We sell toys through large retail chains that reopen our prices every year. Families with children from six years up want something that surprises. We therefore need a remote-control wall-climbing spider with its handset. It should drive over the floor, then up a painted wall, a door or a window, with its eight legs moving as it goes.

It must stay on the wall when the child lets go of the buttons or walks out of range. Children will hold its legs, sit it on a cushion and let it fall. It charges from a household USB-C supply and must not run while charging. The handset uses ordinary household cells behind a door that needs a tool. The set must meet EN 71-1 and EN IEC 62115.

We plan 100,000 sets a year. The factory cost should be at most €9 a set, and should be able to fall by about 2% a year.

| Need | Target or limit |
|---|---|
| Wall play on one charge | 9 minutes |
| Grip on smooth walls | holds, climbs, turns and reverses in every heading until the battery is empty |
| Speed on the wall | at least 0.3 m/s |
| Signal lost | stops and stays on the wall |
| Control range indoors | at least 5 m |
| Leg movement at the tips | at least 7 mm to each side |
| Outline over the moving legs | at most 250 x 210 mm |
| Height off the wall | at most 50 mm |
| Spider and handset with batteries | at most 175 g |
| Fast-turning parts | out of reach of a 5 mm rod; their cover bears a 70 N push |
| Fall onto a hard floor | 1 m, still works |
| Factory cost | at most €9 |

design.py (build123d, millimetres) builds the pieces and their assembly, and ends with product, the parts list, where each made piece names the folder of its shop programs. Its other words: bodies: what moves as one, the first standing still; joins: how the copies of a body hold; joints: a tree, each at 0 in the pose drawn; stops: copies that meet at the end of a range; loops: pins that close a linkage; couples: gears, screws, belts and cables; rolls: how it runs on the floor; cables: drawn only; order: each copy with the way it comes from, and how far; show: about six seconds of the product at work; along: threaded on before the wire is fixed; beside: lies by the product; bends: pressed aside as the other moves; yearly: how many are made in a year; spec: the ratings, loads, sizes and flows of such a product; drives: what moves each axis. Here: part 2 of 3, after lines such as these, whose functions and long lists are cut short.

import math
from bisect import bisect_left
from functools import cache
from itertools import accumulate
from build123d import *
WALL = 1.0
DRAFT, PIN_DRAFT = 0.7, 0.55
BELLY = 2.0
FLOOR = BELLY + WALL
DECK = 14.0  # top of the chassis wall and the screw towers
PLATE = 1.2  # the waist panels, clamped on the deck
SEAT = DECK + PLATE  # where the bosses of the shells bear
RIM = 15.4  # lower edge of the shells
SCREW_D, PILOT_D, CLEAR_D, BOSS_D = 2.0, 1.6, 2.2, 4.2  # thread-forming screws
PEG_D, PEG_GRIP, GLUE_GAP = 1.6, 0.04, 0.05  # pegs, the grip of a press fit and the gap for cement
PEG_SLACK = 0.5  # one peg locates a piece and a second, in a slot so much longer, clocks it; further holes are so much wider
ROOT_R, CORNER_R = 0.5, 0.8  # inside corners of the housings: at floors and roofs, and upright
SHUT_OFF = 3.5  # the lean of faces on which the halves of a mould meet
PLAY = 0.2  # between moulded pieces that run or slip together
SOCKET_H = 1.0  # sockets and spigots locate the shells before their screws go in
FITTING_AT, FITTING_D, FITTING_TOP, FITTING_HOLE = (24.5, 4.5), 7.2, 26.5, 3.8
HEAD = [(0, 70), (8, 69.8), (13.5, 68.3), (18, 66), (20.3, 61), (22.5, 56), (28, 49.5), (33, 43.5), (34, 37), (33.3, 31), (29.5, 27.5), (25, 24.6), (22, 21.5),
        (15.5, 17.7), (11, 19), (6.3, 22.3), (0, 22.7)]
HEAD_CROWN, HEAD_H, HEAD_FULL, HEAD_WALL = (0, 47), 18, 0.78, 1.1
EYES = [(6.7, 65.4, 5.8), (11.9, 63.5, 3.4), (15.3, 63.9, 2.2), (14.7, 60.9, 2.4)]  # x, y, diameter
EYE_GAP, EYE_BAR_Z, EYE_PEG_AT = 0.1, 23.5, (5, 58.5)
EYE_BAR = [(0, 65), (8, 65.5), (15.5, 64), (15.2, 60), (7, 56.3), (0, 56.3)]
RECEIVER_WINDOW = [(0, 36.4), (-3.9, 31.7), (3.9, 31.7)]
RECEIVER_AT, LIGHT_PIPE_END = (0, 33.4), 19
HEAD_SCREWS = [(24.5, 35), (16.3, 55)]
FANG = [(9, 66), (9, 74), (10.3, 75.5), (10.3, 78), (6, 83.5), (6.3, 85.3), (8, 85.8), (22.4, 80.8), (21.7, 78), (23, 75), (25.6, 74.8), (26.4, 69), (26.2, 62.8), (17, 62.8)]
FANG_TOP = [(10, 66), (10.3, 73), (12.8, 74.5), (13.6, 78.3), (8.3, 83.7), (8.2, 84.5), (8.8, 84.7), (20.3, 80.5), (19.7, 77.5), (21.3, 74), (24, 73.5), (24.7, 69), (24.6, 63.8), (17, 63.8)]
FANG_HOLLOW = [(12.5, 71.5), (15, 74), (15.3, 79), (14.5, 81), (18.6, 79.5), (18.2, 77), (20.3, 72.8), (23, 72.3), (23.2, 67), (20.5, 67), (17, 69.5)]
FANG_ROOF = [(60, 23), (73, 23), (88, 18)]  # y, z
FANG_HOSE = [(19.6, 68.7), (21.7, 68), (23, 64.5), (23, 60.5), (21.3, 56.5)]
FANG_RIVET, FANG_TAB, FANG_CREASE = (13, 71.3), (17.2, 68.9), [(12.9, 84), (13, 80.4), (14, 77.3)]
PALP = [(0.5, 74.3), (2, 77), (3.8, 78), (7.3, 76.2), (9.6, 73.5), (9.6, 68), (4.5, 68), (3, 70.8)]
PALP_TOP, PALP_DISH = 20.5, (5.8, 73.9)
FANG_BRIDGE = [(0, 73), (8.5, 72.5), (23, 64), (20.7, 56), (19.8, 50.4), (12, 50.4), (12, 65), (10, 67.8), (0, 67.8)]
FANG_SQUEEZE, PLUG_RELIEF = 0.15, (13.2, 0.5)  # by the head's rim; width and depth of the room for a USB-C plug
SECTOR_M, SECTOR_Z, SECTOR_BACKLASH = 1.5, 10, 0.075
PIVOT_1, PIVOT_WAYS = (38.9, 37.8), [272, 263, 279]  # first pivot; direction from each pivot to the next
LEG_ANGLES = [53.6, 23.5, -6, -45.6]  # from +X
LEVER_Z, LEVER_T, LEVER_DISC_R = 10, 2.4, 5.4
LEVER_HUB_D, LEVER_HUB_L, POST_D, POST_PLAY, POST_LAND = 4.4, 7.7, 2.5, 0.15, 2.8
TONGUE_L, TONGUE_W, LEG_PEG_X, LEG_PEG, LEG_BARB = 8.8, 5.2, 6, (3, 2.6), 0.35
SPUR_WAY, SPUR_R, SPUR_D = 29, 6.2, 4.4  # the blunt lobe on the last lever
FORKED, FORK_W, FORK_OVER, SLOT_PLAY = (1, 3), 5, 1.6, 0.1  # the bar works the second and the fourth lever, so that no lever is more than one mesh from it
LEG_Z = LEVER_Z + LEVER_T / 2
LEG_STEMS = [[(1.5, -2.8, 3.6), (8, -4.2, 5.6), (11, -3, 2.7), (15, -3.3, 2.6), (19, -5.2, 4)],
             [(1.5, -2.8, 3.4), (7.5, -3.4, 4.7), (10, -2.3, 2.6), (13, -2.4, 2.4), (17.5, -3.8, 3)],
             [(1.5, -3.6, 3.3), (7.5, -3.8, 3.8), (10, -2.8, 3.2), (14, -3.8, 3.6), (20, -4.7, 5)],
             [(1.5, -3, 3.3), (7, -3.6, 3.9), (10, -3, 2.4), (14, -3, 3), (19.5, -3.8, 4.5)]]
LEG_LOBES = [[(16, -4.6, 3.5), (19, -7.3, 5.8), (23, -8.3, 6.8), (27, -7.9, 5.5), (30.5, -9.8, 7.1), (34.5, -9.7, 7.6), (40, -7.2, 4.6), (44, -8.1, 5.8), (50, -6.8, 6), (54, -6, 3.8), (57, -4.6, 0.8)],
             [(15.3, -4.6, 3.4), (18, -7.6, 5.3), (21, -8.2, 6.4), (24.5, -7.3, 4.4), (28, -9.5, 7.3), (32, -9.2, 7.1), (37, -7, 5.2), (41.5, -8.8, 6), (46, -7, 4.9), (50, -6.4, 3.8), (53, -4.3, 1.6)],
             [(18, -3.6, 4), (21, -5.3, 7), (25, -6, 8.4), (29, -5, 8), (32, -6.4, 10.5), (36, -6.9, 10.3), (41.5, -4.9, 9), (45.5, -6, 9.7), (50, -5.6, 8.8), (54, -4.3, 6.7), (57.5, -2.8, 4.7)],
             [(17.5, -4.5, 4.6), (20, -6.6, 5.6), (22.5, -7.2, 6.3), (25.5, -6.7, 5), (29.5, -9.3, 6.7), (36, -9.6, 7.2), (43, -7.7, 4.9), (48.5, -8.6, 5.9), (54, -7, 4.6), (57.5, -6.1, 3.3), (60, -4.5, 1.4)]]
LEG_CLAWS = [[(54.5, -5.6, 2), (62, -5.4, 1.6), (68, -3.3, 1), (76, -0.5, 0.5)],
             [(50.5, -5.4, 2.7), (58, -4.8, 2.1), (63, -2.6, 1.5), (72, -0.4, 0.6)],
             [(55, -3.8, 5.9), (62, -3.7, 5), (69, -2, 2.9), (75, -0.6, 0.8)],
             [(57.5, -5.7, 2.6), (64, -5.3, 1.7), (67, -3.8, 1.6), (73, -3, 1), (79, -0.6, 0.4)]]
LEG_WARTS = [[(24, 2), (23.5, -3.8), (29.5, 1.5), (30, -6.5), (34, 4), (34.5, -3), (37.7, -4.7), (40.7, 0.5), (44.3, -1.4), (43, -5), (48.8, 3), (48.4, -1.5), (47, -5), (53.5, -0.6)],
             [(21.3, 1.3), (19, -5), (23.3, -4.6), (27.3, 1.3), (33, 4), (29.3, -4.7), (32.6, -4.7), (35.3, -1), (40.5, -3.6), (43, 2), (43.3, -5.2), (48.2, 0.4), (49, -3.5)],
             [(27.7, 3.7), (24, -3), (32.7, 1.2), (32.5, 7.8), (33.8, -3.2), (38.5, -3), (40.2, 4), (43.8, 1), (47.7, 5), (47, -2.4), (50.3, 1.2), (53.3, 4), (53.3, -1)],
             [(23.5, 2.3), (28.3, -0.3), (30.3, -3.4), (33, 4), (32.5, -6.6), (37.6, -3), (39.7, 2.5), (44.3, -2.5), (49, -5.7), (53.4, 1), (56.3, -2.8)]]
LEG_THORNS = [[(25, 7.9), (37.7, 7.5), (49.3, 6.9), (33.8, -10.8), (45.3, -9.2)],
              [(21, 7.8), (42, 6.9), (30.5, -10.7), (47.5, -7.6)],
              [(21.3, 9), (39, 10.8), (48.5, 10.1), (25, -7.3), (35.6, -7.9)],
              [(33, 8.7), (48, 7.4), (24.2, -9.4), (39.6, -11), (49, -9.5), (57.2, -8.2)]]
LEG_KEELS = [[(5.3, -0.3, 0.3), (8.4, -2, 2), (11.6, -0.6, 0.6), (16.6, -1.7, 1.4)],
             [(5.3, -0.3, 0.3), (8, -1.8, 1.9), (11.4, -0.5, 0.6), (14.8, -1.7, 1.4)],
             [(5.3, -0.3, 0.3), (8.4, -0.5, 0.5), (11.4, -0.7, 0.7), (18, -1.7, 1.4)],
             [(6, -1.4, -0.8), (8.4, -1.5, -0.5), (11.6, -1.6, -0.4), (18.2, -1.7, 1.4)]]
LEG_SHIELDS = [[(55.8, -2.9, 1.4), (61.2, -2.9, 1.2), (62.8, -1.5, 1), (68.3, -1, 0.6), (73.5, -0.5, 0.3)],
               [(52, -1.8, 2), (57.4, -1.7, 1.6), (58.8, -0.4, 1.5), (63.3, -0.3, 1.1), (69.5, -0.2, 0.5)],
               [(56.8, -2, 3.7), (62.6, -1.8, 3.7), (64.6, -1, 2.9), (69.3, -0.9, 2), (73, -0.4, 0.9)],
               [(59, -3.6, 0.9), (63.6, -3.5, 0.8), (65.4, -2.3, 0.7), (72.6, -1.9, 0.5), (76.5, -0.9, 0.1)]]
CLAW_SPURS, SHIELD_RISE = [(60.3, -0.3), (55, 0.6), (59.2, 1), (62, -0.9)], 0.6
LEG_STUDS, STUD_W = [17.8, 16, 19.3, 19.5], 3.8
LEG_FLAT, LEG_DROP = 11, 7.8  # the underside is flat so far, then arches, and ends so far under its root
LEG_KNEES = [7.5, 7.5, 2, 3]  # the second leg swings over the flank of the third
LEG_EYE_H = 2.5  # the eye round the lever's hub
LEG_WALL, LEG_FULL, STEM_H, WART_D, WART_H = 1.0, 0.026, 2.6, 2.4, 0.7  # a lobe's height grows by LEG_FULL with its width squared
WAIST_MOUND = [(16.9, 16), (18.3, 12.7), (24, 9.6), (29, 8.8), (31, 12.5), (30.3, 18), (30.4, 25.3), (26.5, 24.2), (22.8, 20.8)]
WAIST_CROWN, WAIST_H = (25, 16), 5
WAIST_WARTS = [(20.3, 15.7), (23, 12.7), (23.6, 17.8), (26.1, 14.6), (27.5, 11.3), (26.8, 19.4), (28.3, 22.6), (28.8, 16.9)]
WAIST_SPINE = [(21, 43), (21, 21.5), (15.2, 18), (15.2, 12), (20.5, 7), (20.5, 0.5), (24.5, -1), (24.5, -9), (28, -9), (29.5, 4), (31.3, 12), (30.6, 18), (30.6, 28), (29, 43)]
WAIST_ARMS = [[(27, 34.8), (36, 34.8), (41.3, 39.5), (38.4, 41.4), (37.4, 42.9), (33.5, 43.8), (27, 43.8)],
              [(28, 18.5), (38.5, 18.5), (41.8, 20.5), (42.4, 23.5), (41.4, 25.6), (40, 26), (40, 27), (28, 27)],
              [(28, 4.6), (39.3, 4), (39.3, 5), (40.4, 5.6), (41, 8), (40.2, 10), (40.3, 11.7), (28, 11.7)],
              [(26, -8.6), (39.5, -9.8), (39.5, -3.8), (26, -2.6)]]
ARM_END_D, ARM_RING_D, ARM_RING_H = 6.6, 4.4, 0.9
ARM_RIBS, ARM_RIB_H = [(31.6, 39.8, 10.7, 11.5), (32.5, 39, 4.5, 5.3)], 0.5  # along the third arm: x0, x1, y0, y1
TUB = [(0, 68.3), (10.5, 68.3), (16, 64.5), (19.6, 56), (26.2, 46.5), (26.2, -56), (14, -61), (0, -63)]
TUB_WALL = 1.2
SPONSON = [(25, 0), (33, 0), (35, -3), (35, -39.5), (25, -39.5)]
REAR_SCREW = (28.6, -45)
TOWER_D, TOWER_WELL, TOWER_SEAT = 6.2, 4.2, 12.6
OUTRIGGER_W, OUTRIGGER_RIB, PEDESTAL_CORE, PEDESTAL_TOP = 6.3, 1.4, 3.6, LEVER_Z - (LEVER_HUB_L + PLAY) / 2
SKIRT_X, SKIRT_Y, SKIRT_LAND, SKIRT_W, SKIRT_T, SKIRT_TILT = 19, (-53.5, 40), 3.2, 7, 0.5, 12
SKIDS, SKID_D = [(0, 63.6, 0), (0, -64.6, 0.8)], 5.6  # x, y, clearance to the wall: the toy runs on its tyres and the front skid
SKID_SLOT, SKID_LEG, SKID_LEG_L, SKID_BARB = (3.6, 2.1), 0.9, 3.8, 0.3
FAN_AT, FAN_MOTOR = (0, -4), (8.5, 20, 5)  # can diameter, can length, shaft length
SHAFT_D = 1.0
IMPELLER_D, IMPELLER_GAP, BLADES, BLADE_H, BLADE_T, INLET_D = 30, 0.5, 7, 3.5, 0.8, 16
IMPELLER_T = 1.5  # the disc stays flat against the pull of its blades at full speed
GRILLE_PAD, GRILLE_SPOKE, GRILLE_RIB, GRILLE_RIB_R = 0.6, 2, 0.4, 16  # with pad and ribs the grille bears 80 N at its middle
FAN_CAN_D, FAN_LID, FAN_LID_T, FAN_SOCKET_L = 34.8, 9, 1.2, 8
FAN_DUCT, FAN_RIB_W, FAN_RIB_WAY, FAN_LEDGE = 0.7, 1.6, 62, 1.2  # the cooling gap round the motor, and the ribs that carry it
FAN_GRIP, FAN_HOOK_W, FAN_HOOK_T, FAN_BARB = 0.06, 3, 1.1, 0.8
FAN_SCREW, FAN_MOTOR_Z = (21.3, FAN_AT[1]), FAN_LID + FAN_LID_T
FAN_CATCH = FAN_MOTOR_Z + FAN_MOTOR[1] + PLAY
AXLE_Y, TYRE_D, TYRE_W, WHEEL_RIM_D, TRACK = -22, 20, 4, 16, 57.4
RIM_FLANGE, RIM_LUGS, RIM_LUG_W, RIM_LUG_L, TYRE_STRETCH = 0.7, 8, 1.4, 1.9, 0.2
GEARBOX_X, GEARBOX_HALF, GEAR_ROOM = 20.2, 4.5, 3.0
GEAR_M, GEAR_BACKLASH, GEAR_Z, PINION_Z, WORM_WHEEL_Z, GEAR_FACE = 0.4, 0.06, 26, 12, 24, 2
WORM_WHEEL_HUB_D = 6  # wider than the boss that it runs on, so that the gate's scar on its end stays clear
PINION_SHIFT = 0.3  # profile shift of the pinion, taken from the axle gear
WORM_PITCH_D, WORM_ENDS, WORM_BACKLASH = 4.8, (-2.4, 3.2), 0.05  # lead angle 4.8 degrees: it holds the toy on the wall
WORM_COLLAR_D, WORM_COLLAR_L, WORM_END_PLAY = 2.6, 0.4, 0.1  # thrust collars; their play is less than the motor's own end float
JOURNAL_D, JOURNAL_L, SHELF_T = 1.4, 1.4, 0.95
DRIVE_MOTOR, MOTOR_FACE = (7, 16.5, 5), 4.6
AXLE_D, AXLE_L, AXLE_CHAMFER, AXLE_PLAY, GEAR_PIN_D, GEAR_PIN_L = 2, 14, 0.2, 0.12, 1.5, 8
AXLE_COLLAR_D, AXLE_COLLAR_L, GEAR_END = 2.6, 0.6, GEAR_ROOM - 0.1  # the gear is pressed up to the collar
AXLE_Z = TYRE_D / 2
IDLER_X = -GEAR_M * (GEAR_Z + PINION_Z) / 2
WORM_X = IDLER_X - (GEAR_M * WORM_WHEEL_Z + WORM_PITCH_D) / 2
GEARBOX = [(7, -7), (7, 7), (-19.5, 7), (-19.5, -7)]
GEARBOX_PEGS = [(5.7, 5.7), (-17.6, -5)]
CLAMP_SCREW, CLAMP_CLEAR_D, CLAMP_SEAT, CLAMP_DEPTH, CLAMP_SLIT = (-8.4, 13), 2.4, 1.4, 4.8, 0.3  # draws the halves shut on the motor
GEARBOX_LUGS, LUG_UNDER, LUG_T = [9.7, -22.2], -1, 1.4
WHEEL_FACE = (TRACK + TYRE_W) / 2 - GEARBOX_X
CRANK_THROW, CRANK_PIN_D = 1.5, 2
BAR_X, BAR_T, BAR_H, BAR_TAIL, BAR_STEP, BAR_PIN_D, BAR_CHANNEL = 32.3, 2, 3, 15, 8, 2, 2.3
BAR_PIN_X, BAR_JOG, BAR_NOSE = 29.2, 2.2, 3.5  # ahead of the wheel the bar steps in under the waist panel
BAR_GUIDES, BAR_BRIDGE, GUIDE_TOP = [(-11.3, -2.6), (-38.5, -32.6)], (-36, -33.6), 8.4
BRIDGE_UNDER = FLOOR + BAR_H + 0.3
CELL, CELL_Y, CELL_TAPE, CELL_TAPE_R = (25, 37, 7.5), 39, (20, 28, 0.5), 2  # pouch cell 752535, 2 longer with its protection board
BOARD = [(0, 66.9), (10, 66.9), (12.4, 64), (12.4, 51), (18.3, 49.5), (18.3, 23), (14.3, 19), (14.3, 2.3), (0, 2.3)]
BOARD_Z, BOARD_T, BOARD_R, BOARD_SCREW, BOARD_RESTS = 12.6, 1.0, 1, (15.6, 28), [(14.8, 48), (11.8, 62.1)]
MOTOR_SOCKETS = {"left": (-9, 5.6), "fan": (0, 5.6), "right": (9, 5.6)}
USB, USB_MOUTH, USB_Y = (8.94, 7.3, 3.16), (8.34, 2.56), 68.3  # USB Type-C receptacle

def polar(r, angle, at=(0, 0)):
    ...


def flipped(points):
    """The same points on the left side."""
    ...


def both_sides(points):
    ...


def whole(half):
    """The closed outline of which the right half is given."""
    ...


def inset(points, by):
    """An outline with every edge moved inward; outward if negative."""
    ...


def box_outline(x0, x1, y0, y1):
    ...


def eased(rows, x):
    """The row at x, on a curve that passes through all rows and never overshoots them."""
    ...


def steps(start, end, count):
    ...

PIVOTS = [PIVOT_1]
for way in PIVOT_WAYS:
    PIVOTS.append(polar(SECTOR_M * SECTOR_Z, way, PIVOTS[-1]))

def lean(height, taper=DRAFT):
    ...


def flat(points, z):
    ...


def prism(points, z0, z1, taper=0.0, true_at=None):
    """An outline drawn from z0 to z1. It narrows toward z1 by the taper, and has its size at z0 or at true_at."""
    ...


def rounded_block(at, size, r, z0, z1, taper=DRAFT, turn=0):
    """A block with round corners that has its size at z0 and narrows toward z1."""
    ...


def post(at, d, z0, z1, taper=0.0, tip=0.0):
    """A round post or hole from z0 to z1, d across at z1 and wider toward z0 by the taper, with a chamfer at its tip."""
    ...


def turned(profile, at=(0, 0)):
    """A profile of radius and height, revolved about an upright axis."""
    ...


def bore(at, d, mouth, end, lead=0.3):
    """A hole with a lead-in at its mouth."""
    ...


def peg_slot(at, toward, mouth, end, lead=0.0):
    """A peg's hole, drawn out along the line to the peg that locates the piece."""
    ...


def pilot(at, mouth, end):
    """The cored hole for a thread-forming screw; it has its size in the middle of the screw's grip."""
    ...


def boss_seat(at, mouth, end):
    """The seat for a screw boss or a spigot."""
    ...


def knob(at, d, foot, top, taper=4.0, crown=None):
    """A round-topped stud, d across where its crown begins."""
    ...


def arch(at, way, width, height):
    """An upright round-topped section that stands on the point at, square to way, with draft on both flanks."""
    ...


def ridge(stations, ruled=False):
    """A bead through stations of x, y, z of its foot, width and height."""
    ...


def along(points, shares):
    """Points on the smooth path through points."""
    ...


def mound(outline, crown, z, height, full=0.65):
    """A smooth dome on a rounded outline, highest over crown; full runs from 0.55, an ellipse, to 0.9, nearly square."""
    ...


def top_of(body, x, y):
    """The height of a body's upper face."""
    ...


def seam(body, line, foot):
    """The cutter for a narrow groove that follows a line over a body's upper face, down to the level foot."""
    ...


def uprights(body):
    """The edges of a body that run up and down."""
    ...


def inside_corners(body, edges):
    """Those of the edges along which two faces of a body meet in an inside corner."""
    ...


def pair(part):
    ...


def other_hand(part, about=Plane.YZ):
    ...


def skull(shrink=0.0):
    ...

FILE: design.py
@cache
def make_eye_lens():
    with BuildPart() as lens:
        add(prism(whole(EYE_BAR), EYE_BAR_Z, EYE_BAR_Z + PLATE))
        for x, y, d in both_sides(EYES):
            add(knob((x, y), d - 0.15, EYE_BAR_Z, top_of(skull(), x, y) + 0.5 * d + 0.3, DRAFT, crown=0.46 * d))
        for x, y, _ in both_sides(EYES[:1]):  # the large eyes are cored out
            add(knob((x, y), 3.3, EYE_BAR_Z, top_of(skull(), x, y) + 1.6, 2), mode=Mode.SUBTRACT)
        right, left = both_sides([EYE_PEG_AT])
        add([bore(right, PEG_D, EYE_BAR_Z + PLATE, EYE_BAR_Z, 0.2), peg_slot(left, right, EYE_BAR_Z + PLATE, EYE_BAR_Z, 0.2)], mode=Mode.SUBTRACT)
    return lens.part


def receiver_seat():
    """Where the lens's flange bears, under the lowest edge of its window."""
    return min(top_of(skull(HEAD_WALL), *p) for p in inset(RECEIVER_WINDOW, -1)) - 0.4


@cache
def make_receiver_lens():
    """The triangle on the head. Its frosted face scatters light from any side into a pipe of its full section, which ends on the infrared receiver."""
    top, under = top_of(skull(), *RECEIVER_AT) + 0.4, receiver_seat()
    with BuildPart() as lens:
        add(prism(inset(RECEIVER_WINDOW, PLAY / 2), under, top))
        chamfer(lens.edges().group_by(Axis.Z)[-1], 0.3)
        add(prism(inset(RECEIVER_WINDOW, -0.6), under - PLATE, under))
        add(prism(inset(RECEIVER_WINDOW, PLAY / 2), under - PLATE, LIGHT_PIPE_END, DRAFT))
    return lens.part


def fang_roof(drop=0.0):
    with BuildPart() as body:
        with BuildSketch(Plane.YZ):
            Polygon(*[(y, z - drop) for y, z in FANG_ROOF], (FANG_ROOF[-1][0], BELLY), (FANG_ROOF[0][0], BELLY), align=None)
        extrude(amount=30, both=True)
    return body.part


def fang_hollow():
    return prism(FANG_HOLLOW, DECK, 25, 2) & fang_roof(PLATE)


def plug_relief():
    half, deep = PLUG_RELIEF[0] / 2, PLUG_RELIEF[1]
    return prism(box_outline(-half, half, USB_Y - 2, USB_Y + 12), DECK, DECK + deep, 30, DECK + deep)


@cache
def make_fangs():
    top = FANG_ROOF[0][1]
    with BuildPart() as fang:
        loft([flat(FANG, DECK), flat(FANG_TOP, top)], ruled=True)
        add(fang_roof(), mode=Mode.INTERSECT)
        add(seam(fang_roof(), FANG_CREASE, DECK + 1), mode=Mode.SUBTRACT)
        add([knob(FANG_RIVET, 2, top - 2, top + 0.7), rounded_block(FANG_TAB, (2.2, 2.2), 0.5, top - 1, top + 0.6, 4, 35)])
        hose = along(FANG_HOSE, steps(0, 1, 9))
        add(ridge([(*p, DECK, 3.9, top - DECK + 2.6 - 0.06 * k * k) for k, p in enumerate(hose)]))
        add(knob(FANG_HOSE[0], 3.8, top - 2, top + 3))
        add(prism(PALP, DECK, PALP_TOP, 4))
        for z, size in ((PALP_TOP, 1), (PALP_TOP - 0.8, 0.7)):
            with BuildSketch(Plane.XY.offset(z)):
                with Locations(Location(PALP_DISH, -55)):
                    Ellipse(2.9 * size, 1.6 * size)
        loft(mode=Mode.SUBTRACT)
        add(prism(inset(whole(HEAD), -0.45), 40, SEAT, DRAFT), mode=Mode.SUBTRACT)
        add(prism(inset(whole(HEAD), -0.45), SEAT, DECK), mode=Mode.SUBTRACT)
    with BuildPart() as fangs:
        add(prism(whole(FANG_BRIDGE), DECK, RIM + FANG_SQUEEZE))
        add(pair(fang.part))
        add([*pair(fang_hollow()), *[post(at, 3.6, DECK, PALP_TOP - 2, 2) for at in both_sides([PALP_DISH])]], mode=Mode.SUBTRACT)
        add([plug_relief(), *[post(at, TOWER_D + 1.5 * PLAY, DECK, RIM + 1) for at in both_sides(HEAD_SCREWS[1:])]], mode=Mode.SUBTRACT)
    return fangs.part


# ======== Waist and legs

def waist_mound(shrink=0.0):
    return mound(inset(WAIST_MOUND, shrink), WAIST_CROWN, DECK, PLATE + WAIST_H - shrink, 0.62)


@cache
def make_waist_panel_right():
    """The green flank between head and abdomen; its four arms keep the levers and the legs on their posts."""
    hump = waist_mound()
    with BuildPart() as panel:
        add([prism(outline, DECK, SEAT) for outline in (WAIST_SPINE, *WAIST_ARMS)])
        for at in PIVOTS:
            add(post(at, ARM_END_D, DECK, SEAT))
            add(post(at, ARM_RING_D, SEAT, SEAT + ARM_RING_H, tip=0.4))
            add(post(at, POST_D, SEAT, SEAT + ARM_RING_H + 0.4, tip=0.3))
        add([prism(box_outline(*edges), SEAT, SEAT + ARM_RIB_H, 10) for edges in ARM_RIBS])
        add([post(FITTING_AT, BOSS_D, SEAT, SEAT + SOCKET_H, tip=0.3), post(HEAD_SCREWS[0], TOWER_D + 0.2, SEAT, SEAT + SOCKET_H)])
        add(boss_seat(HEAD_SCREWS[0], SEAT + SOCKET_H, SEAT), mode=Mode.SUBTRACT)
        add(hump)
        add([knob(at, WART_D, DECK + 1, top_of(hump, *at) + WART_H) for at in WAIST_WARTS])
        add(waist_mound(1.1), mode=Mode.SUBTRACT)
        add([bore(at, POST_D + POST_PLAY, DECK, SEAT + PLAY) for at in PIVOTS], mode=Mode.SUBTRACT)
        add([post(at, CLEAR_D, DECK, SEAT + SOCKET_H) for at in (FITTING_AT, HEAD_SCREWS[0])], mode=Mode.SUBTRACT)
    return panel.part


def make_waist_panel_left():
    return other_hand(make_waist_panel_right())


def leg_rise(k, x):
    """How far the underside of leg k arches over its root: a parabola through the knee."""
    knee = (LEG_CLAWS[k][-1][0] - LEG_FLAT) / (1 + math.sqrt(1 + LEG_DROP / LEG_KNEES[k]))
    return LEG_KNEES[k] * (1 - (max(x - LEG_FLAT, 0) / knee - 1) ** 2)


def under_leg(k, lift=0.0, reach=20):
    """All that lies under the arch of leg k."""
    end = LEG_CLAWS[k][-1][0] + reach
    middle = (LEG_FLAT + end) / 2
    handle = 2 * leg_rise(k, middle) - leg_rise(k, end) / 2
    with BuildPart() as body:
        with BuildSketch(Plane.XZ):
            with BuildLine():
                Bezier((LEG_FLAT, lift), (middle, handle + lift), (end, leg_rise(k, end) + lift))
                Polyline((end, leg_rise(k, end) + lift), (end, -60), (-reach, -60), (-reach, lift), (LEG_FLAT, lift))
            make_face()
        extrude(amount=11 + reach, both=True)
    return body.part


def leg_lobes(k, wall=0.0):
    """The three lobes of leg k, or the hollow under them. Sections lie at even steps along both edges taken together."""
    rows, sunk = LEG_LOBES[k], 0.8 - 0.4 * wall
    fine = [eased(rows, x) for x in steps(rows[0][0] + 3.5 * wall, rows[-1][0] - 4 * wall, 300)]
    run = list(accumulate((math.dist(a, b) for a, b in zip(fine, fine[1:])), initial=0))
    chosen = [fine[min(bisect_left(run, s), len(fine) - 1)] for s in steps(0, run[-1], 30)]
    with BuildPart() as body:
        loft([arch((x, (y0 + y1) / 2, leg_rise(k, x) - sunk), (1, 0), y1 - y0 + 0.6 - 2.3 * wall, LEG_FULL * (y1 - y0) ** 2 + 1.4 + sunk - 1.25 * wall) for x, y0, y1 in chosen])
    return body.part


def leg_facets(k, rows, heights, crest):
    """A faceted length of leg k; crest is the share of its width that is flat on top."""
    sections = []
    for (x, y0, y1), height in zip(rows, heights):
        z, y, half = leg_rise(k, x), (y0 + y1) / 2, (y1 - y0) / 2
        side = [(half * 1.06, -2.5), (half * 0.94, height * 0.55), (half * crest, height)]
        sections.append(Face(Wire.make_polygon([(x, y + dy, z + dz) for dy, dz in whole(side)])))
    with BuildPart() as body:
        loft(sections, ruled=True)
    return body.part


def thorn(k, x, y):
    root = (x + 1, y - math.copysign(3.6, y))
    return ridge([(*root, leg_rise(k, root[0]) - 1.5, 4.4, 5.5), (x, y, leg_rise(k, x) - 1.5, 1.8, 2.7)], ruled=True)


@cache
def make_leg_right(k):
    """Right leg k about its pivot, lying on the lever at z = 0."""
    lobes, claw = leg_lobes(k), LEG_CLAWS[k]
    claw_heights = [0.8 + 0.4 * (y1 - y0) for _, y0, y1 in claw]
    shield_heights = [eased([(row[0], height) for row, height in zip(claw, claw_heights)], x)[1] + SHIELD_RISE for x, _, _ in LEG_SHIELDS[k]]
    shield, spur = leg_facets(k, LEG_SHIELDS[k], shield_heights, 0.7), CLAW_SPURS[k]
    with BuildPart() as part:
        add(leg_facets(k, LEG_STEMS[k], [STEM_H, STEM_H, STEM_H, STEM_H + 0.3, STEM_H + 1.8], 0.2))
        add(leg_facets(k, LEG_KEELS[k], [STEM_H + 0.2, STEM_H + 0.6, STEM_H + 0.6, STEM_H + 2.1], 0.5))
        add(lobes)
        add(leg_facets(k, claw, claw_heights, 0.45))
        add(shield)
        add(knob(spur, 1.5, leg_rise(k, spur[0]) + 1, top_of(shield, *spur) + WART_H))
        stud, half = LEG_STUDS[k], STUD_W / 2
        stud_top = max(top_of(lobes, stud + half, -0.2) + 0.3, leg_rise(k, stud) + STEM_H + 2.8)
        add(prism(box_outline(stud - half, stud + half, -half - 0.2, half - 0.2), stud_top, leg_rise(k, stud) + 1.2, -9, stud_top - 1))
        add([knob(at, WART_D, leg_rise(k, at[0]) - 1.5, top_of(lobes, *at) + WART_H + 0.06 * abs(at[1]), 3) for at in LEG_WARTS[k]])
        add([thorn(k, *tip) for tip in LEG_THORNS[k]])
        add(under_leg(k), mode=Mode.SUBTRACT)
        add(leg_lobes(k, LEG_WALL), mode=Mode.SUBTRACT)
        # An eye round the lever's hub, shut in under the waist panel's arm
        add(post((0, 0), ARM_END_D - 0.1, 0, LEG_EYE_H, 1))
        add(post((0, 0), LEVER_HUB_D + 0.1, -1, STEM_H + 1), mode=Mode.SUBTRACT)
        # Keyed peg with a barb that spreads under the lever
        peg = box_outline(LEG_PEG_X - LEG_PEG[0] / 2, LEG_PEG_X + LEG_PEG[0] / 2, -LEG_PEG[1] / 2, LEG_PEG[1] / 2)
        catch = -LEVER_T - PLAY / 2
        add(prism(inset(peg, -PLAY / 2), 0, catch))
        add(prism(inset(peg, -LEG_BARB), catch, catch - 1.3, 24))
    return part.part


def make_leg_left(k):
    return other_hand(make_leg_right(k), Plane.XZ)

# ======== Gears and levers

def tooth(module, teeth, backlash, way, root, shift=0.0):
    """The edges of one involute tooth that points along way, from the radius root."""
    pitch_r = module * teeth / 2
    base, tip = pitch_r * math.cos(math.radians(20)), pitch_r + (1 + shift) * module
    thick = module * (math.pi / 2 + 2 * shift * math.tan(math.radians(20))) - backlash
    involute = lambda r: math.tan(a := math.acos(min(base / r, 1))) - a
    half = lambda r: math.degrees(thick / (2 * pitch_r) + involute(pitch_r) - involute(r))
    radii = steps(max(base, root), tip, 3)
    rise, fall = ([polar(r, way + side * half(r)) for r in radii[::-side]] for side in (-1, 1))
    start, end = polar(root, way - half(root)), polar(root, way + half(root))
    flanks = [Edge.make_three_point_arc(*rise), Edge.make_line(rise[-1], fall[0]), Edge.make_three_point_arc(*fall)]
    return flanks if root >= base else [Edge.make_line(start, rise[0]), *flanks, Edge.make_line(fall[-1], end)]


def gear_face(teeth, phase=0.0, shift=0.0):
    root = GEAR_M * (teeth / 2 - 1.25 + shift)
    all_teeth = [tooth(GEAR_M, teeth, GEAR_BACKLASH, (k + phase) * 360 / teeth, root, shift) for k in range(teeth)]
    gaps = [Edge.make_line(a[-1] @ 1, b[0] @ 0) for a, b in zip(all_teeth, all_teeth[1:] + all_teeth[:1])]
    return Face(Wire([edge for edges, gap in zip(all_teeth, gaps) for edge in (*edges, gap)]))


def lever_teeth(k):
    """Where the teeth of lever k point: one tooth of a lever runs between two of its neighbour."""
    pitch = 360 / SECTOR_Z
    rear = [[-pitch / 2, pitch / 2], [-pitch / 2, pitch / 2], [0], []][k]
    front = [[], [0], [-pitch, 0, pitch], [-pitch / 2, pitch / 2]][k]
    return [PIVOT_WAYS[k] + turn for turn in rear] + [PIVOT_WAYS[k - 1] - 180 + turn for turn in front]


@cache
def make_lever(k):
    """Lever k of the right side; turned over, it serves the left."""
    with BuildPart() as lever:
        with BuildSketch():
            Circle(LEVER_DISC_R)
            for way in lever_teeth(k):
                edges = tooth(SECTOR_M, SECTOR_Z, SECTOR_BACKLASH, way, LEVER_DISC_R - 0.6)
                add(Face(Wire([*edges, Edge.make_line(edges[-1] @ 1, edges[0] @ 0)])))
            with Locations(Location(polar(TONGUE_L / 2, LEG_ANGLES[k]), LEG_ANGLES[k])):
                RectangleRounded(TONGUE_L, TONGUE_W, 1)
            if k == 3:
                with Locations(Location(polar(SPUR_R / 2, SPUR_WAY), SPUR_WAY)):
                    SlotCenterToCenter(SPUR_R, SPUR_D)
            if k in FORKED:  # the fork for the drive bar's pin
                arm = PIVOTS[k][0] - BAR_PIN_X
                with Locations((-(arm + FORK_OVER) / 2, 0)):
                    RectangleRounded(arm + FORK_OVER, FORK_W, 0.5)
                with Locations((-arm - 2.2, 0)):
                    SlotCenterToCenter(5, BAR_PIN_D + SLOT_PLAY, mode=Mode.SUBTRACT)
            with Locations(Location(polar(LEG_PEG_X, LEG_ANGLES[k]), LEG_ANGLES[k])):
                Rectangle(*LEG_PEG, mode=Mode.SUBTRACT)
        extrude(amount=LEVER_T / 2, both=True)
        add([post((0, 0), LEVER_HUB_D, 0, side * LEVER_HUB_L / 2, DRAFT, tip=0.25) for side in (1, -1)])
        add([bore((0, 0), POST_D + POST_PLAY, side * LEVER_HUB_L / 2, 0, 0.2) for side in (1, -1)], mode=Mode.SUBTRACT)
    return lever.part


# ======== Chassis

def tower_places():
    return both_sides([(*at, DECK) for at in (FITTING_AT, HEAD_SCREWS[0])] + [(*at, SEAT + SOCKET_H) for at in (HEAD_SCREWS[1], REAR_SCREW)])


def tower_wells():
    return [post((x, y), TOWER_WELL, BELLY, TOWER_SEAT, DRAFT) for x, y, _ in tower_places()]


def skid_sockets():
    half_x, half_y = (size / 2 for size in SKID_SLOT)
    holes = [prism(box_outline(x - half_x, x + half_x, y - half_y, y + half_y), BELLY + up + SKID_LEG_L, BELLY + up, -PIN_DRAFT) for x, y, up in SKIDS]
    return holes + [post((x, y), SKID_D + 0.4, BELLY, BELLY + up) for x, y, up in SKIDS if up]


def bridge_windows():
    """Openings under the bridges over the drive bars, through which the mould forms them. Their ends lean for the shut-off."""
    half = BAR_CHANNEL / 2 + 0.12
    with BuildPart() as window:
        add(prism(box_outline(BAR_X - half, BAR_X + half, BAR_BRIDGE[0] - 1, BAR_BRIDGE[1] + 1), BELLY, BRIDGE_UNDER, DRAFT))
        add(prism(inset(box_outline(BAR_X - half, BAR_X + half, *BAR_BRIDGE), -0.1), BELLY, BRIDGE_UNDER, SHUT_OFF, BRIDGE_UNDER), mode=Mode.INTERSECT)
    return pair(window.part)


def belly_cores():
    """All that the mould forms from below."""
    return tower_wells() + skid_sockets() + bridge_windows() + [post(at, PEDESTAL_CORE, BELLY, PEDESTAL_TOP - PLATE, 2) for at in both_sides(PIVOTS)]


def rib(x0, x1, y0, y1, top):
    return prism(box_outline(x0, x1, y0, y1), FLOOR, top, DRAFT)


def pivot_post(at):
    """Drafted, but for a parallel land at the level of the lever's teeth."""
    r, low, high, end = POST_D / 2, LEVER_Z - POST_LAND / 2, LEVER_Z + POST_LAND / 2, SEAT - 0.3
    foot, top = r + lean(low - PEDESTAL_TOP, PIN_DRAFT), r - lean(end - high, PIN_DRAFT)
    return turned([(0, PEDESTAL_TOP), (foot, PEDESTAL_TOP), (r, low), (r, high), (top, end), (top - 0.3, SEAT), (0, SEAT)], at)


def arc_slots(inner, outer, count, spoke, turn=0):
    """A ring of slots between spokes."""
    with BuildSketch() as slots:
        Circle(outer)
        Circle(inner, mode=Mode.SUBTRACT)
        with PolarLocations(outer / 2, count, turn):
            Rectangle(outer + 1, spoke, mode=Mode.SUBTRACT)
    return slots.sketch


def towers():
    return [tower for x, y, top in tower_places() if x > 0 for tower in pair(post((x, y), TOWER_D, BELLY, top, DRAFT))]


def hollow(outline, top, standing=()):
    """A room over the floor, clear of the towers and of what stands in it, with its corners and all roots rounded."""
    with BuildPart() as room:
        add(prism(outline, FLOOR, top, -DRAFT))
        add(towers(), mode=Mode.SUBTRACT)
        fillet(uprights(room), CORNER_R)
        if standing:
            add(standing, mode=Mode.SUBTRACT)
        fillet(room.faces().sort_by(Axis.Z)[0].edges(), ROOT_R)
    return room.part


def outrigger_cuts(k):
    """They leave two ribs of outrigger k, low under the lever's hub and notched to guide the drive bar."""
    (x, y), wall, channel = PIVOTS[k], TUB[4][0], BAR_CHANNEL / 2
    half, pedestal, end = OUTRIGGER_W / 2 - OUTRIGGER_RIB, x - OUTRIGGER_W / 2, x + OUTRIGGER_W
    hub, notch = (pedestal - 0.85, end), (BAR_PIN_X - channel, BAR_PIN_X + channel)
    lows = [[hub], [notch, hub], [notch, hub], [(notch[0], end)]][k]
    pockets = [(wall, pedestal)] if k < 3 else [(wall, BAR_X + channel), (BAR_X + channel + TUB_WALL, pedestal)]
    return [*[hollow(box_outline(*ends, y - half, y + half), GUIDE_TOP) for ends in pockets],
            *[prism(box_outline(*ends, y - OUTRIGGER_W, y + OUTRIGGER_W), PEDESTAL_TOP, GUIDE_TOP, -DRAFT, FLOOR) for ends in lows]]


@cache
def make_chassis():
    bosses = both_sides([(*FAN_SCREW, FAN_LID), (*BOARD_SCREW, BOARD_Z), *[(GEARBOX_X, AXLE_Y + y, AXLE_Z + LUG_UNDER) for y in GEARBOX_LUGS]])
    channel, seat = BAR_CHANNEL / 2, GEARBOX_X - GEARBOX_HALF - 0.3
    sockets = [rounded_block((x, y), [size + 2 * PLATE for size in SKID_SLOT], 1, FLOOR, BELLY + up + SKID_LEG_L) for x, y, up in SKIDS]
    standing = [*[post((x, y), BOSS_D, FLOOR, top, DRAFT) for x, y, top in bosses],
                *[post(at, 2.4, FLOOR, BOARD_Z, DRAFT) for at in both_sides(BOARD_RESTS)],
                sockets[0],
                rib(-6, 6, CELL_Y - CELL[1] / 2 - 1.5, CELL_Y - CELL[1] / 2 - 0.4, 8),
                rib(-8, 8, CELL_Y + CELL[1] / 2 + 0.6, CELL_Y + CELL[1] / 2 + 1.8, BOARD_Z),  # shields the cell from the charging socket
                *pair(rib(seat - PLATE, seat, AXLE_Y - 16, AXLE_Y - 3, AXLE_Z))]  # they guide the gearboxes in along the wall
    with BuildPart() as chassis:
        # Tub, towers and outriggers, blended into each other
        add([prism(whole(TUB), BELLY, DECK, DRAFT, FLOOR), *towers()])
        with BuildSketch(Plane.XY.offset(BELLY)):
            for x, y in PIVOTS:
                with Locations((0, y)):
                    SlotCenterToCenter(2 * x, OUTRIGGER_W)
        extrude(amount=GUIDE_TOP - BELLY, taper=DRAFT)
        fillet(inside_corners(chassis.part, uprights(chassis)), CORNER_R)
        # Side plates with the wheel openings
        with BuildSketch(Plane.XY.offset(BELLY)):
            for outline in (SPONSON, flipped(SPONSON)):
                add(flat(outline, 0))
            with Locations((0, AXLE_Y)):
                Rectangle(2 * (BAR_X - channel), 17, mode=Mode.SUBTRACT)
        extrude(amount=WALL)
        fillet(inside_corners(chassis.part, chassis.edges().filter_by_position(Axis.Z, FLOOR - 0.01, FLOOR + 0.01)), ROOT_R)
        # The room in the tub with its bosses and ribs, and those between the outriggers' ribs
        add(hollow(inset(whole(TUB), TUB_WALL), DECK, standing), mode=Mode.SUBTRACT)
        add([cut for k in range(len(PIVOTS)) for side in outrigger_cuts(k) for cut in pair(side)], mode=Mode.SUBTRACT)
        # The wall is notched for the axles and the charging socket
        add(prism(box_outline(-30, 30, AXLE_Y - 2.5, AXLE_Y + 2.5), DECK, AXLE_Z - 2.5, 2), mode=Mode.SUBTRACT)
        add(prism(box_outline(-USB[0] / 2 - 0.4, USB[0] / 2 + 0.4, USB_Y - 2, USB_Y + 2), DECK, BOARD_Z - USB[2] - 0.2, 2), mode=Mode.SUBTRACT)
        # The fan's grille, in a pad with a rib under each spoke
        pad, rim = BELLY - GRILLE_PAD, FAN_CAN_D / 2
        add(turned([(0, BELLY), (rim + WALL, BELLY), (rim, pad), (0, pad)], FAN_AT))
        add([rounded_block(FAN_AT, (2 * GRILLE_RIB_R, GRILLE_SPOKE), 0.8, pad, pad - GRILLE_RIB, 15, turn) for turn in (0, 90)])
        with BuildSketch(Plane.XY.offset(FLOOR)):
            with Locations(FAN_AT):
                add([arc_slots(5.4, INLET_D / 2, 4, GRILLE_SPOKE), arc_slots(1.6, 4.2, 4, GRILLE_SPOKE)])
        extrude(amount=pad - FLOOR, mode=Mode.SUBTRACT)
        # Sloping lands for the skirt
        with BuildPart():
            inner = box_outline(-SKIRT_X, SKIRT_X, *SKIRT_Y)
            outer, low = inset(inner, -SKIRT_LAND), BELLY - lean(SKIRT_LAND, SKIRT_TILT)
            add(prism(outer, BELLY, low))
            loft([flat(inner, BELLY), flat(outer, low)], ruled=True, mode=Mode.SUBTRACT)
        # The rear skid's socket on its pad behind the tub, the fan frame's register, the levers' posts and the drive bars' guides
        add([sockets[1], *[post((x, y), SKID_D + 0.4 + 2 * WALL, BELLY, FLOOR + up, DRAFT) for x, y, up in SKIDS if up]])
        add(turned([(r, z) for r, z in ((FAN_CAN_D / 2 - 1.2, FLOOR), (FAN_CAN_D / 2 - 0.1, FLOOR), (FAN_CAN_D / 2 - 0.2, FLOOR + 0.8), (FAN_CAN_D / 2 - 1.1, FLOOR + 0.8))], FAN_AT))
        with BuildPart(mode=Mode.PRIVATE) as side:
            add([pivot_post(at) for at in PIVOTS])
            add(rib(BAR_X + channel, BAR_X + channel + TUB_WALL, *BAR_GUIDES[0], GUIDE_TOP))
            add([rib(x, x + TUB_WALL, *BAR_GUIDES[1], BRIDGE_UNDER + PLATE) for x in (BAR_X + channel, BAR_X - channel - TUB_WALL)])
            add(prism(box_outline(BAR_X - channel - 0.5, BAR_X + channel + 0.5, *BAR_BRIDGE), BRIDGE_UNDER, BRIDGE_UNDER + PLATE))
        add(pair(side.part))
        add(belly_cores(), mode=Mode.SUBTRACT)
        add([post((x, y), CLEAR_D, TOWER_SEAT, SEAT) for x, y, _ in tower_places()], mode=Mode.SUBTRACT)
        add([boss_seat((x, y), top, SEAT) for x, y, top in tower_places() if top > SEAT], mode=Mode.SUBTRACT)
        add([pilot((x, y), top, FLOOR + 0.1) for x, y, top in bosses], mode=Mode.SUBTRACT)
    return chassis.part


def skirt_outline(length):
    """A fabric flap with mitred ends; its inner edge lies on the X axis."""
    half, blunt = length / 2 - 0.25, 0.6
    tip = half + SKIRT_W * math.cos(math.radians(SKIRT_TILT)) - blunt
    return whole([(half, 0), (tip, SKIRT_W - blunt), (tip, SKIRT_W)])


def skirt(length):
    return prism(skirt_outline(length), 0, -SKIRT_T)


def make_side_skirt():
    return skirt(SKIRT_Y[1] - SKIRT_Y[0])


def make_end_skirt():
    return skirt(2 * SKIRT_X)


def make_skid():
    with BuildPart() as skid:
        with BuildSketch(Plane.XZ):
            with BuildLine():
                Polyline((0, 0), (0, BELLY), (SKID_D / 2, BELLY), (SKID_D / 2, BELLY - 0.9))
                TangentArc((0, 0), (SKID_D / 2, BELLY - 0.9), tangent=(1, 0))
            make_face()
        revolve(axis=Axis.Z)
        # Two barbed legs snap into the chassis
        x, catch = SKID_SLOT[0] / 2 - 0.05, BELLY + SKID_LEG_L + 0.15
        leg = [(x - SKID_LEG, BELLY), (x, BELLY), (x, catch), (x + SKID_BARB + 0.05, catch), (x + SKID_BARB + 0.05, catch + 0.2), (x - 0.2, catch + 1.4), (x - SKID_LEG, catch + 1.4)]
        with BuildSketch(Plane.XZ):
            Polygon(*leg, align=None)
            mirror(about=Plane.YZ)
        extrude(amount=SKID_SLOT[1] / 2 - 0.05, both=True)
    return skid.part


def make_cell_tape():
    with BuildPart() as tape:
        with BuildSketch():
            RectangleRounded(*CELL_TAPE[:2], CELL_TAPE_R)
        extrude(amount=CELL_TAPE[2])
    return tape.part


# ======== Fan

def hook_band(top):
    """The hooks' width. They widen toward their roots, flush with the flanks of the mould's tongue between them."""
    return prism(box_outline(-FAN_MOTOR[0], FAN_MOTOR[0], -FAN_HOOK_W / 2, FAN_HOOK_W / 2), FAN_LID, top, SHUT_OFF, FAN_CATCH)


def hook_core():
    """The room between the hooks and under their barbs, which the mould forms through the duct."""
    r = FAN_MOTOR[0] / 2 + 0.05
    return prism(box_outline(-r, r, -r, r), FAN_LID, FAN_CATCH, PIN_DRAFT, FAN_CATCH) & hook_band(FAN_CATCH)


def make_fan_frame():
    """The motor stands on four ribs in an open duct; the back of the impeller draws cooling air down along it."""
    top, r = FAN_MOTOR_Z, FAN_MOTOR[0] / 2
    back, tip, duct, mouth = r + FAN_HOOK_T, FAN_CATCH + 2, r + FAN_DUCT, FAN_MOTOR_Z + FAN_SOCKET_L
    with BuildPart() as hook:  # two of them snap over the motor's cap
        with BuildSketch(Plane.XZ):
            Polygon((r + 0.1, FAN_LID), (back + 0.7, FAN_LID), (back, tip), (r + 0.2, tip), (r - FAN_BARB, FAN_CATCH + 0.5), (r - FAN_BARB, FAN_CATCH), (r, FAN_CATCH), align=None)
        extrude(amount=FAN_HOOK_W, both=True)
        add(hook_band(tip), mode=Mode.INTERSECT)
    with BuildPart() as frame:
        add(post((0, 0), FAN_CAN_D + 2 * WALL + 0.2, top, FLOOR, 1))
        with BuildSketch(Plane.XY.offset(FAN_LID)):
            SlotCenterToCenter(2 * FAN_SCREW[0], BOSS_D + 0.4)
        extrude(amount=FAN_LID_T)
        add(post((0, 0), 2 * (duct + WALL), top, mouth, DRAFT))
        x, y = MOTOR_SOCKETS["right"]
        add([post(at, 2, top, BOARD_Z, 1) for at in both_sides([(x / 2, y - FAN_AT[1])])])  # they carry the board between the plugs
        add(post((0, 0), FAN_CAN_D, FLOOR, FAN_LID, 1), mode=Mode.SUBTRACT)
        add(post((0, 0), 2 * duct, mouth, FAN_LID, PIN_DRAFT), mode=Mode.SUBTRACT)
        seat = prism(box_outline(r - FAN_LEDGE, duct + WALL / 2, -FAN_RIB_W / 2, FAN_RIB_W / 2), FAN_LID, mouth, PIN_DRAFT)
        for way in (FAN_RIB_WAY, -FAN_RIB_WAY):
            with PolarLocations(0, 2, way):
                add(seat)
        add(bore((0, 0), FAN_MOTOR[0] - FAN_GRIP, mouth, top), mode=Mode.SUBTRACT)
        with BuildSketch(Plane.XY.offset(FAN_LID)):
            add(arc_slots(12.5, FAN_CAN_D / 2 - 0.2, 4, BOSS_D + 0.6))
            with Locations(both_sides([(FAN_SCREW[0], 0)])):
                Circle(CLEAR_D / 2)
        extrude(amount=FAN_LID_T, mode=Mode.SUBTRACT)
        add(pair(hook.part))
        add(hook_core(), mode=Mode.SUBTRACT)
    return frame.part


def make_impeller():
    """Backward-curved blades under a disc; the belly plate is their shroud. It turns anticlockwise seen from above."""
    low = FLOOR + IMPELLER_GAP
    disc = low + BLADE_H
    sweep_back = [(INLET_D / 2 - 1, 0), (10.8, -38), (IMPELLER_D / 2 - 0.6, -72)]  # radius, angle
    with BuildPart() as blade:
        for z, thick in ((low, BLADE_T), (disc, BLADE_T + 2 * lean(BLADE_H, 1.5))):
            with BuildSketch(Plane.XY.offset(z)):
                SlotArc(Edge.make_three_point_arc(*[polar(*p) for p in sweep_back]), thick)
        loft(ruled=True)
    with BuildPart() as impeller:
        add(post((0, 0), IMPELLER_D + 0.2, disc, disc + IMPELLER_T))
        with PolarLocations(0, BLADES):
            add(blade.part)
        add(post((0, 0), 3, disc, low + 0.8, 8))
        add(bore((0, 0), SHAFT_D - 0.02, disc + IMPELLER_T, FAN_MOTOR_Z - FAN_MOTOR[2], 0.2), mode=Mode.SUBTRACT)  # pressed until the shaft stands on the bore's floor
    return impeller.part


# ======== Wheel drive

def upright(d, y0, y1, x=WORM_X):
    """A cylinder along the gearbox's Y, on its split."""
    return Solid.make_cylinder(d / 2, y1 - y0, Plane((x, y0, 0), x_dir=(0, 0, -1), z_dir=(0, 1, 0)))


def clamp_slit():
    """Above the gear room the halves stand apart, and bear only on the motor."""
    return prism(box_outline(GEARBOX[2][0] - 2, 0, GEARBOX[1][1] + PLAY, MOTOR_FACE + DRIVE_MOTOR[1] + 3), -CLAMP_SLIT / 2, CLAMP_SLIT / 2)


def gearbox_shell(ear):
    """The half that lies above the split, without its pegs or their holes; ear is the height of the clamp screw's boss."""
    can_d, motor_end, deep = DRIVE_MOTOR[0], MOTOR_FACE + DRIVE_MOTOR[1] + PLAY, GEARBOX_HALF - WALL
    roof, foot = WORM_ENDS[1] + WORM_COLLAR_L + WORM_END_PLAY / 2, WORM_ENDS[0] - WORM_COLLAR_L - WORM_END_PLAY / 2
    web = box_outline(WORM_X, CLAMP_SCREW[0], CLAMP_SCREW[1] - BOSS_D / 2 + 0.3, CLAMP_SCREW[1] + BOSS_D / 2 - 0.3)
    with BuildPart() as half:
        add(prism(GEARBOX, 0, GEARBOX_HALF, 1))
        add(prism(inset(GEARBOX, 1.05), 0, deep, 1), mode=Mode.SUBTRACT)
        add(upright(can_d + 1.9, GEARBOX[1][1] - 0.5, motor_end + WALL))
        for y0, y1 in ((roof, MOTOR_FACE), (foot - SHELF_T, foot)):  # two shelves take the worm's thrust; the lower one also bears its journal
            add(prism(box_outline(GEARBOX[2][0] + 0.5, WORM_X + 2.4, y0, y1), 0, deep + 0.5))
        add([post(at, PEG_D + 2, 0, deep + 0.2, 1) for at in GEARBOX_PEGS])
        add([post((x, 0), d + 2.2, deep + 0.2, GEAR_ROOM, 3) for x, d in ((0, AXLE_D), (IDLER_X, GEAR_PIN_D))])
        add([post(CLAMP_SCREW, BOSS_D, 0, ear, 1), prism(web, 0, min(ear, GEAR_ROOM), 1)])
        for x, wall in zip(GEARBOX_LUGS, (GEARBOX[0][0] - 0.5, GEARBOX[2][0] + 0.5)):
            add(prism(box_outline(*sorted((wall, x + math.copysign(2.3, x))), LUG_UNDER, LUG_UNDER + LUG_T), 0, 2.3))
        split(bisect_by=Plane.XY)
        add([upright(can_d, MOTOR_FACE, motor_end), upright(can_d - 1.6, motor_end, motor_end + WALL), clamp_slit()], mode=Mode.SUBTRACT)
        add([upright(SHAFT_D + 0.4, roof, MOTOR_FACE), upright(JOURNAL_D + AXLE_PLAY, foot - SHELF_T, foot)], mode=Mode.SUBTRACT)
        add([upright(CLEAR_D, LUG_UNDER, LUG_UNDER + LUG_T, x) for x in GEARBOX_LUGS], mode=Mode.SUBTRACT)
        add([bore((0, 0), AXLE_D + AXLE_PLAY, GEAR_ROOM, GEARBOX_HALF, 0.15), bore((IDLER_X, 0), GEAR_PIN_D, GEAR_ROOM, GEAR_PIN_L / 2 + 0.05, 0.15)], mode=Mode.SUBTRACT)
    return half.part


@cache
def make_gearbox_lid():
    with BuildPart() as lid:
        add(gearbox_shell(CLAMP_SEAT))
        add([post(at, PEG_D - PLAY / 2, 0, -2.2, tip=0.3) for at in GEARBOX_PEGS])
        add(post(CLAMP_SCREW, CLAMP_CLEAR_D, 0, CLAMP_SEAT), mode=Mode.SUBTRACT)
    return lid.part


@cache
def make_gearbox_case():
    """The gear pin locates the lid, and the peg in the slot clocks it; the other peg only leads it on."""
    with BuildPart() as case:
        add(other_hand(gearbox_shell(CLAMP_DEPTH), Plane.XY))
        add([peg_slot(GEARBOX_PEGS[0], (IDLER_X, 0), 0, -2.6, 0.3), bore(GEARBOX_PEGS[1], PEG_D - PLAY / 2 + PEG_SLACK, 0, -2.6), pilot(CLAMP_SCREW, -CLAMP_SLIT / 2, -CLAMP_DEPTH)], mode=Mode.SUBTRACT)
    return case.part


@cache
def make_worm():
    """Single start, right hand; a groove passes +X at z = 0."""
    lead, r, flank = math.pi * GEAR_M, WORM_PITCH_D / 2, math.tan(math.radians(20))
    gap = lambda at: lead / 4 + WORM_BACKLASH / 2 + (at - r) * flank
    root, tip = r - 1.25 * GEAR_M, r + GEAR_M
    section = Face(Wire.make_polygon([(at, 0, side * gap(at)) for at, side in ((root, -1), (tip + 0.1, -1), (tip + 0.1, 1), (root, 1))]))
    turn = Solid.sweep(section, Wire(Edge.make_helix(lead, lead, r)), is_frenet=True)
    with BuildPart() as worm:
        add(post((0, 0), 2 * tip, *WORM_ENDS).rotate(Axis.Z, 90))
        for k in range(math.floor(WORM_ENDS[0] / lead) - 1, math.ceil(WORM_ENDS[1] / lead) + 1):
            add(Pos(0, 0, k * lead) * turn, mode=Mode.SUBTRACT)
        low, high = WORM_ENDS[0] - WORM_COLLAR_L, WORM_ENDS[1] + WORM_COLLAR_L
        add([post((0, 0), WORM_COLLAR_D, low, high), post((0, 0), JOURNAL_D, low, low - JOURNAL_L, tip=0.2)])
        add(bore((0, 0), SHAFT_D - 0.02, high, MOTOR_FACE - DRIVE_MOTOR[2], 0.2), mode=Mode.SUBTRACT)  # pressed until the shaft stands on the bore's floor
    return worm.part


@cache
def make_worm_wheel():
    """A spur wheel, so that it draws from its mould; at this lead angle the worm bears 0.55 off the middle of its face."""
    with BuildPart() as wheel:
        extrude(gear_face(WORM_WHEEL_Z), GEAR_FACE / 2, both=True)
        extrude(gear_face(PINION_Z, shift=PINION_SHIFT), GEAR_END, dir=(0, 0, 1))
        add(post((0, 0), WORM_WHEEL_HUB_D, 0, -GEAR_END, 1))
        add(bore((0, 0), GEAR_PIN_D + AXLE_PLAY, -GEAR_END, GEAR_END, 0.2), mode=Mode.SUBTRACT)
    return wheel.part


@cache
def make_axle_gear():
    """Recessed at both ends for the axle's collar, so that it serves both sides."""
    seat = GEAR_END - AXLE_COLLAR_L
    with BuildPart() as gear:
        extrude(Pos(0, 0, GEAR_END) * gear_face(GEAR_Z, 0.5, -PINION_SHIFT), GEAR_END - GEAR_FACE / 2 - 0.15, dir=(0, 0, -1))
        add(post((0, 0), AXLE_D + 2.3, GEAR_END, -GEAR_END, 1))
        add([post((0, 0), AXLE_COLLAR_D + 0.1, side * GEAR_END, side * seat) + bore((0, 0), AXLE_D - PEG_GRIP, side * seat, 0, 0.15) for side in (1, -1)], mode=Mode.SUBTRACT)
    return gear.part


def axle_profile():
    """Radius and height, from the inner end."""
    r, start, end, collar, seat = AXLE_D / 2, -GEARBOX_HALF, AXLE_L - GEARBOX_HALF, AXLE_COLLAR_D / 2, GEAR_END - AXLE_COLLAR_L
    return [(0, start), (r - AXLE_CHAMFER, start), (r, start + AXLE_CHAMFER), (r, seat), (collar, seat), (collar, GEAR_END), (r, GEAR_END), (r, end - AXLE_CHAMFER), (r - AXLE_CHAMFER, end), (0, end)]


def make_axle():
    """Knurled under the gear and under the wheel."""
    return turned(axle_profile())  # the knurls are drawn plain


def round_rim(inside, outside, width, z0, z1):
    """A ring of blocks, one at each of the rim's lugs; inside and outside are measured from the rim."""
    with BuildPart() as blocks:
        with BuildSketch(Plane.XY.offset(z0)):
            with PolarLocations((WHEEL_RIM_D + inside + outside) / 2, RIM_LUGS, 180 / RIM_LUGS):
                Rectangle(outside - inside, width)
        extrude(amount=z1 - z0)
    return blocks.solids()


def rim_lugs():
    """They carry the drive into the tyre, and keep it against the flange."""
    return round_rim(-0.5, RIM_FLANGE - 0.1, RIM_LUG_W, WHEEL_FACE - TYRE_W, WHEEL_FACE - TYRE_W + RIM_LUG_L)


def rim_notches():
    """The mould reaches the lugs through these gaps in the flange."""
    return round_rim(-0.1, 2, RIM_LUG_W + 2 * PLAY, WHEEL_FACE - TYRE_W + RIM_LUG_L, WHEEL_FACE)


def make_wheel_hub():
    r, inner, flange = WHEEL_RIM_D / 2, WHEEL_FACE - TYRE_W, WHEEL_FACE - WALL
    with BuildPart() as hub:
        add(turned([(0, WHEEL_FACE), (r + RIM_FLANGE, WHEEL_FACE), (r + RIM_FLANGE, flange), (r, flange), (r, inner), (r - 1.1, inner), (r - 1.2, flange), (0, flange)]))
        add(rim_lugs())
        add(rim_notches(), mode=Mode.SUBTRACT)
        add(post((0, 0), AXLE_D + 2.2, flange, GEARBOX_HALF + 0.2, 1))
        add(post((0, CRANK_THROW), CRANK_PIN_D, WHEEL_FACE, BAR_X + BAR_T / 2 + 0.1 - GEARBOX_X, tip=0.2))
        add(bore((0, 0), AXLE_D - PEG_GRIP, GEARBOX_HALF + 0.2, AXLE_L - GEARBOX_HALF), mode=Mode.SUBTRACT)
    return hub.part


def make_tyre():
    """Stretched over the rim's lugs, up to its flange."""
    r, recess, inner, flange = WHEEL_RIM_D / 2 - TYRE_STRETCH, WHEEL_RIM_D / 2 + RIM_FLANGE, WHEEL_FACE - TYRE_W, WHEEL_FACE - WALL
    with BuildPart() as tyre:
        add(turned([(r, inner), (TYRE_D / 2, inner), (TYRE_D / 2, WHEEL_FACE), (recess, WHEEL_FACE), (recess, flange), (r, flange)]))
        fillet(tyre.edges().filter_by(GeomType.CIRCLE).group_by(SortBy.RADIUS)[-1], 0.5)
        add(rim_lugs(), mode=Mode.SUBTRACT)
    return tyre.part


@cache
def make_drive_bar_right():
    """A rail with a fork for the crank pin. Its front steps up over the outriggers and in under the waist panel, and has a pin for each forked lever."""
    low, inward, (front_pin, rear_pin) = FLOOR + 0.05 - AXLE_Z, BAR_PIN_X - BAR_X, (PIVOTS[k][1] - AXLE_Y for k in FORKED)
    rail, raised, shoulder = low + BAR_H, PEDESTAL_TOP + 0.25 - AXLE_Z, LEVER_Z - LEVER_T / 2 - PLAY - AXLE_Z
    fork, slot, top = CRANK_PIN_D / 2 + 2.6, (CRANK_PIN_D + SLOT_PLAY) / 2, CRANK_THROW + 1.5
    with BuildPart() as bar:
        with BuildSketch():
            Polygon((-BAR_TAIL, low + 0.4), (0.4 - BAR_TAIL, low), (BAR_STEP, low), (BAR_STEP, raised - 0.4), (BAR_STEP + 0.4, raised), (rear_pin + BAR_JOG, raised), (rear_pin + BAR_JOG, shoulder), (fork + 1.5, shoulder), (fork, shoulder + 1.5),
                    (fork, top), (slot + 0.4, top), (slot, top - 0.6), (slot, -top + 0.2), (-slot, -top + 0.2), (-slot, top - 0.6), (-slot - 0.4, top), (-fork, top),
                    (-fork, rail + 2), (-fork - 2, rail), (0.6 - BAR_TAIL, rail), (-BAR_TAIL, rail - 0.6), align=None)
        extrude(amount=BAR_T / 2, both=True)
        add(prism(box_outline(rear_pin - BAR_JOG, rear_pin + BAR_JOG, raised, shoulder), inward, 0))
        add(prism(box_outline(rear_pin - BAR_JOG, front_pin + BAR_NOSE, raised, shoulder), inward - BAR_T / 2, inward + BAR_T / 2))
        pin = post((0, 0), BAR_PIN_D, shoulder, LEG_Z - AXLE_Z + 0.3, tip=0.25)
        with Locations([Location((x, 0, inward), (-90, 0, 0)) for x in (front_pin, rear_pin)]):
            add(pin)
    return bar.part


def make_drive_bar_left():
    return other_hand(make_drive_bar_right(), Plane.XY)


# ======== Board and slider

def make_main_board():
    with BuildPart() as board:
        with BuildSketch() as outline:
            add(flat(whole(BOARD[1:-1]), 0))
            fillet(outline.vertices(), BOARD_R)
            with Locations(both_sides([BOARD_SCREW])):
                Circle(CLEAR_D / 2, mode=Mode.SUBTRACT)
        extrude(amount=BOARD_T)
    return board.part
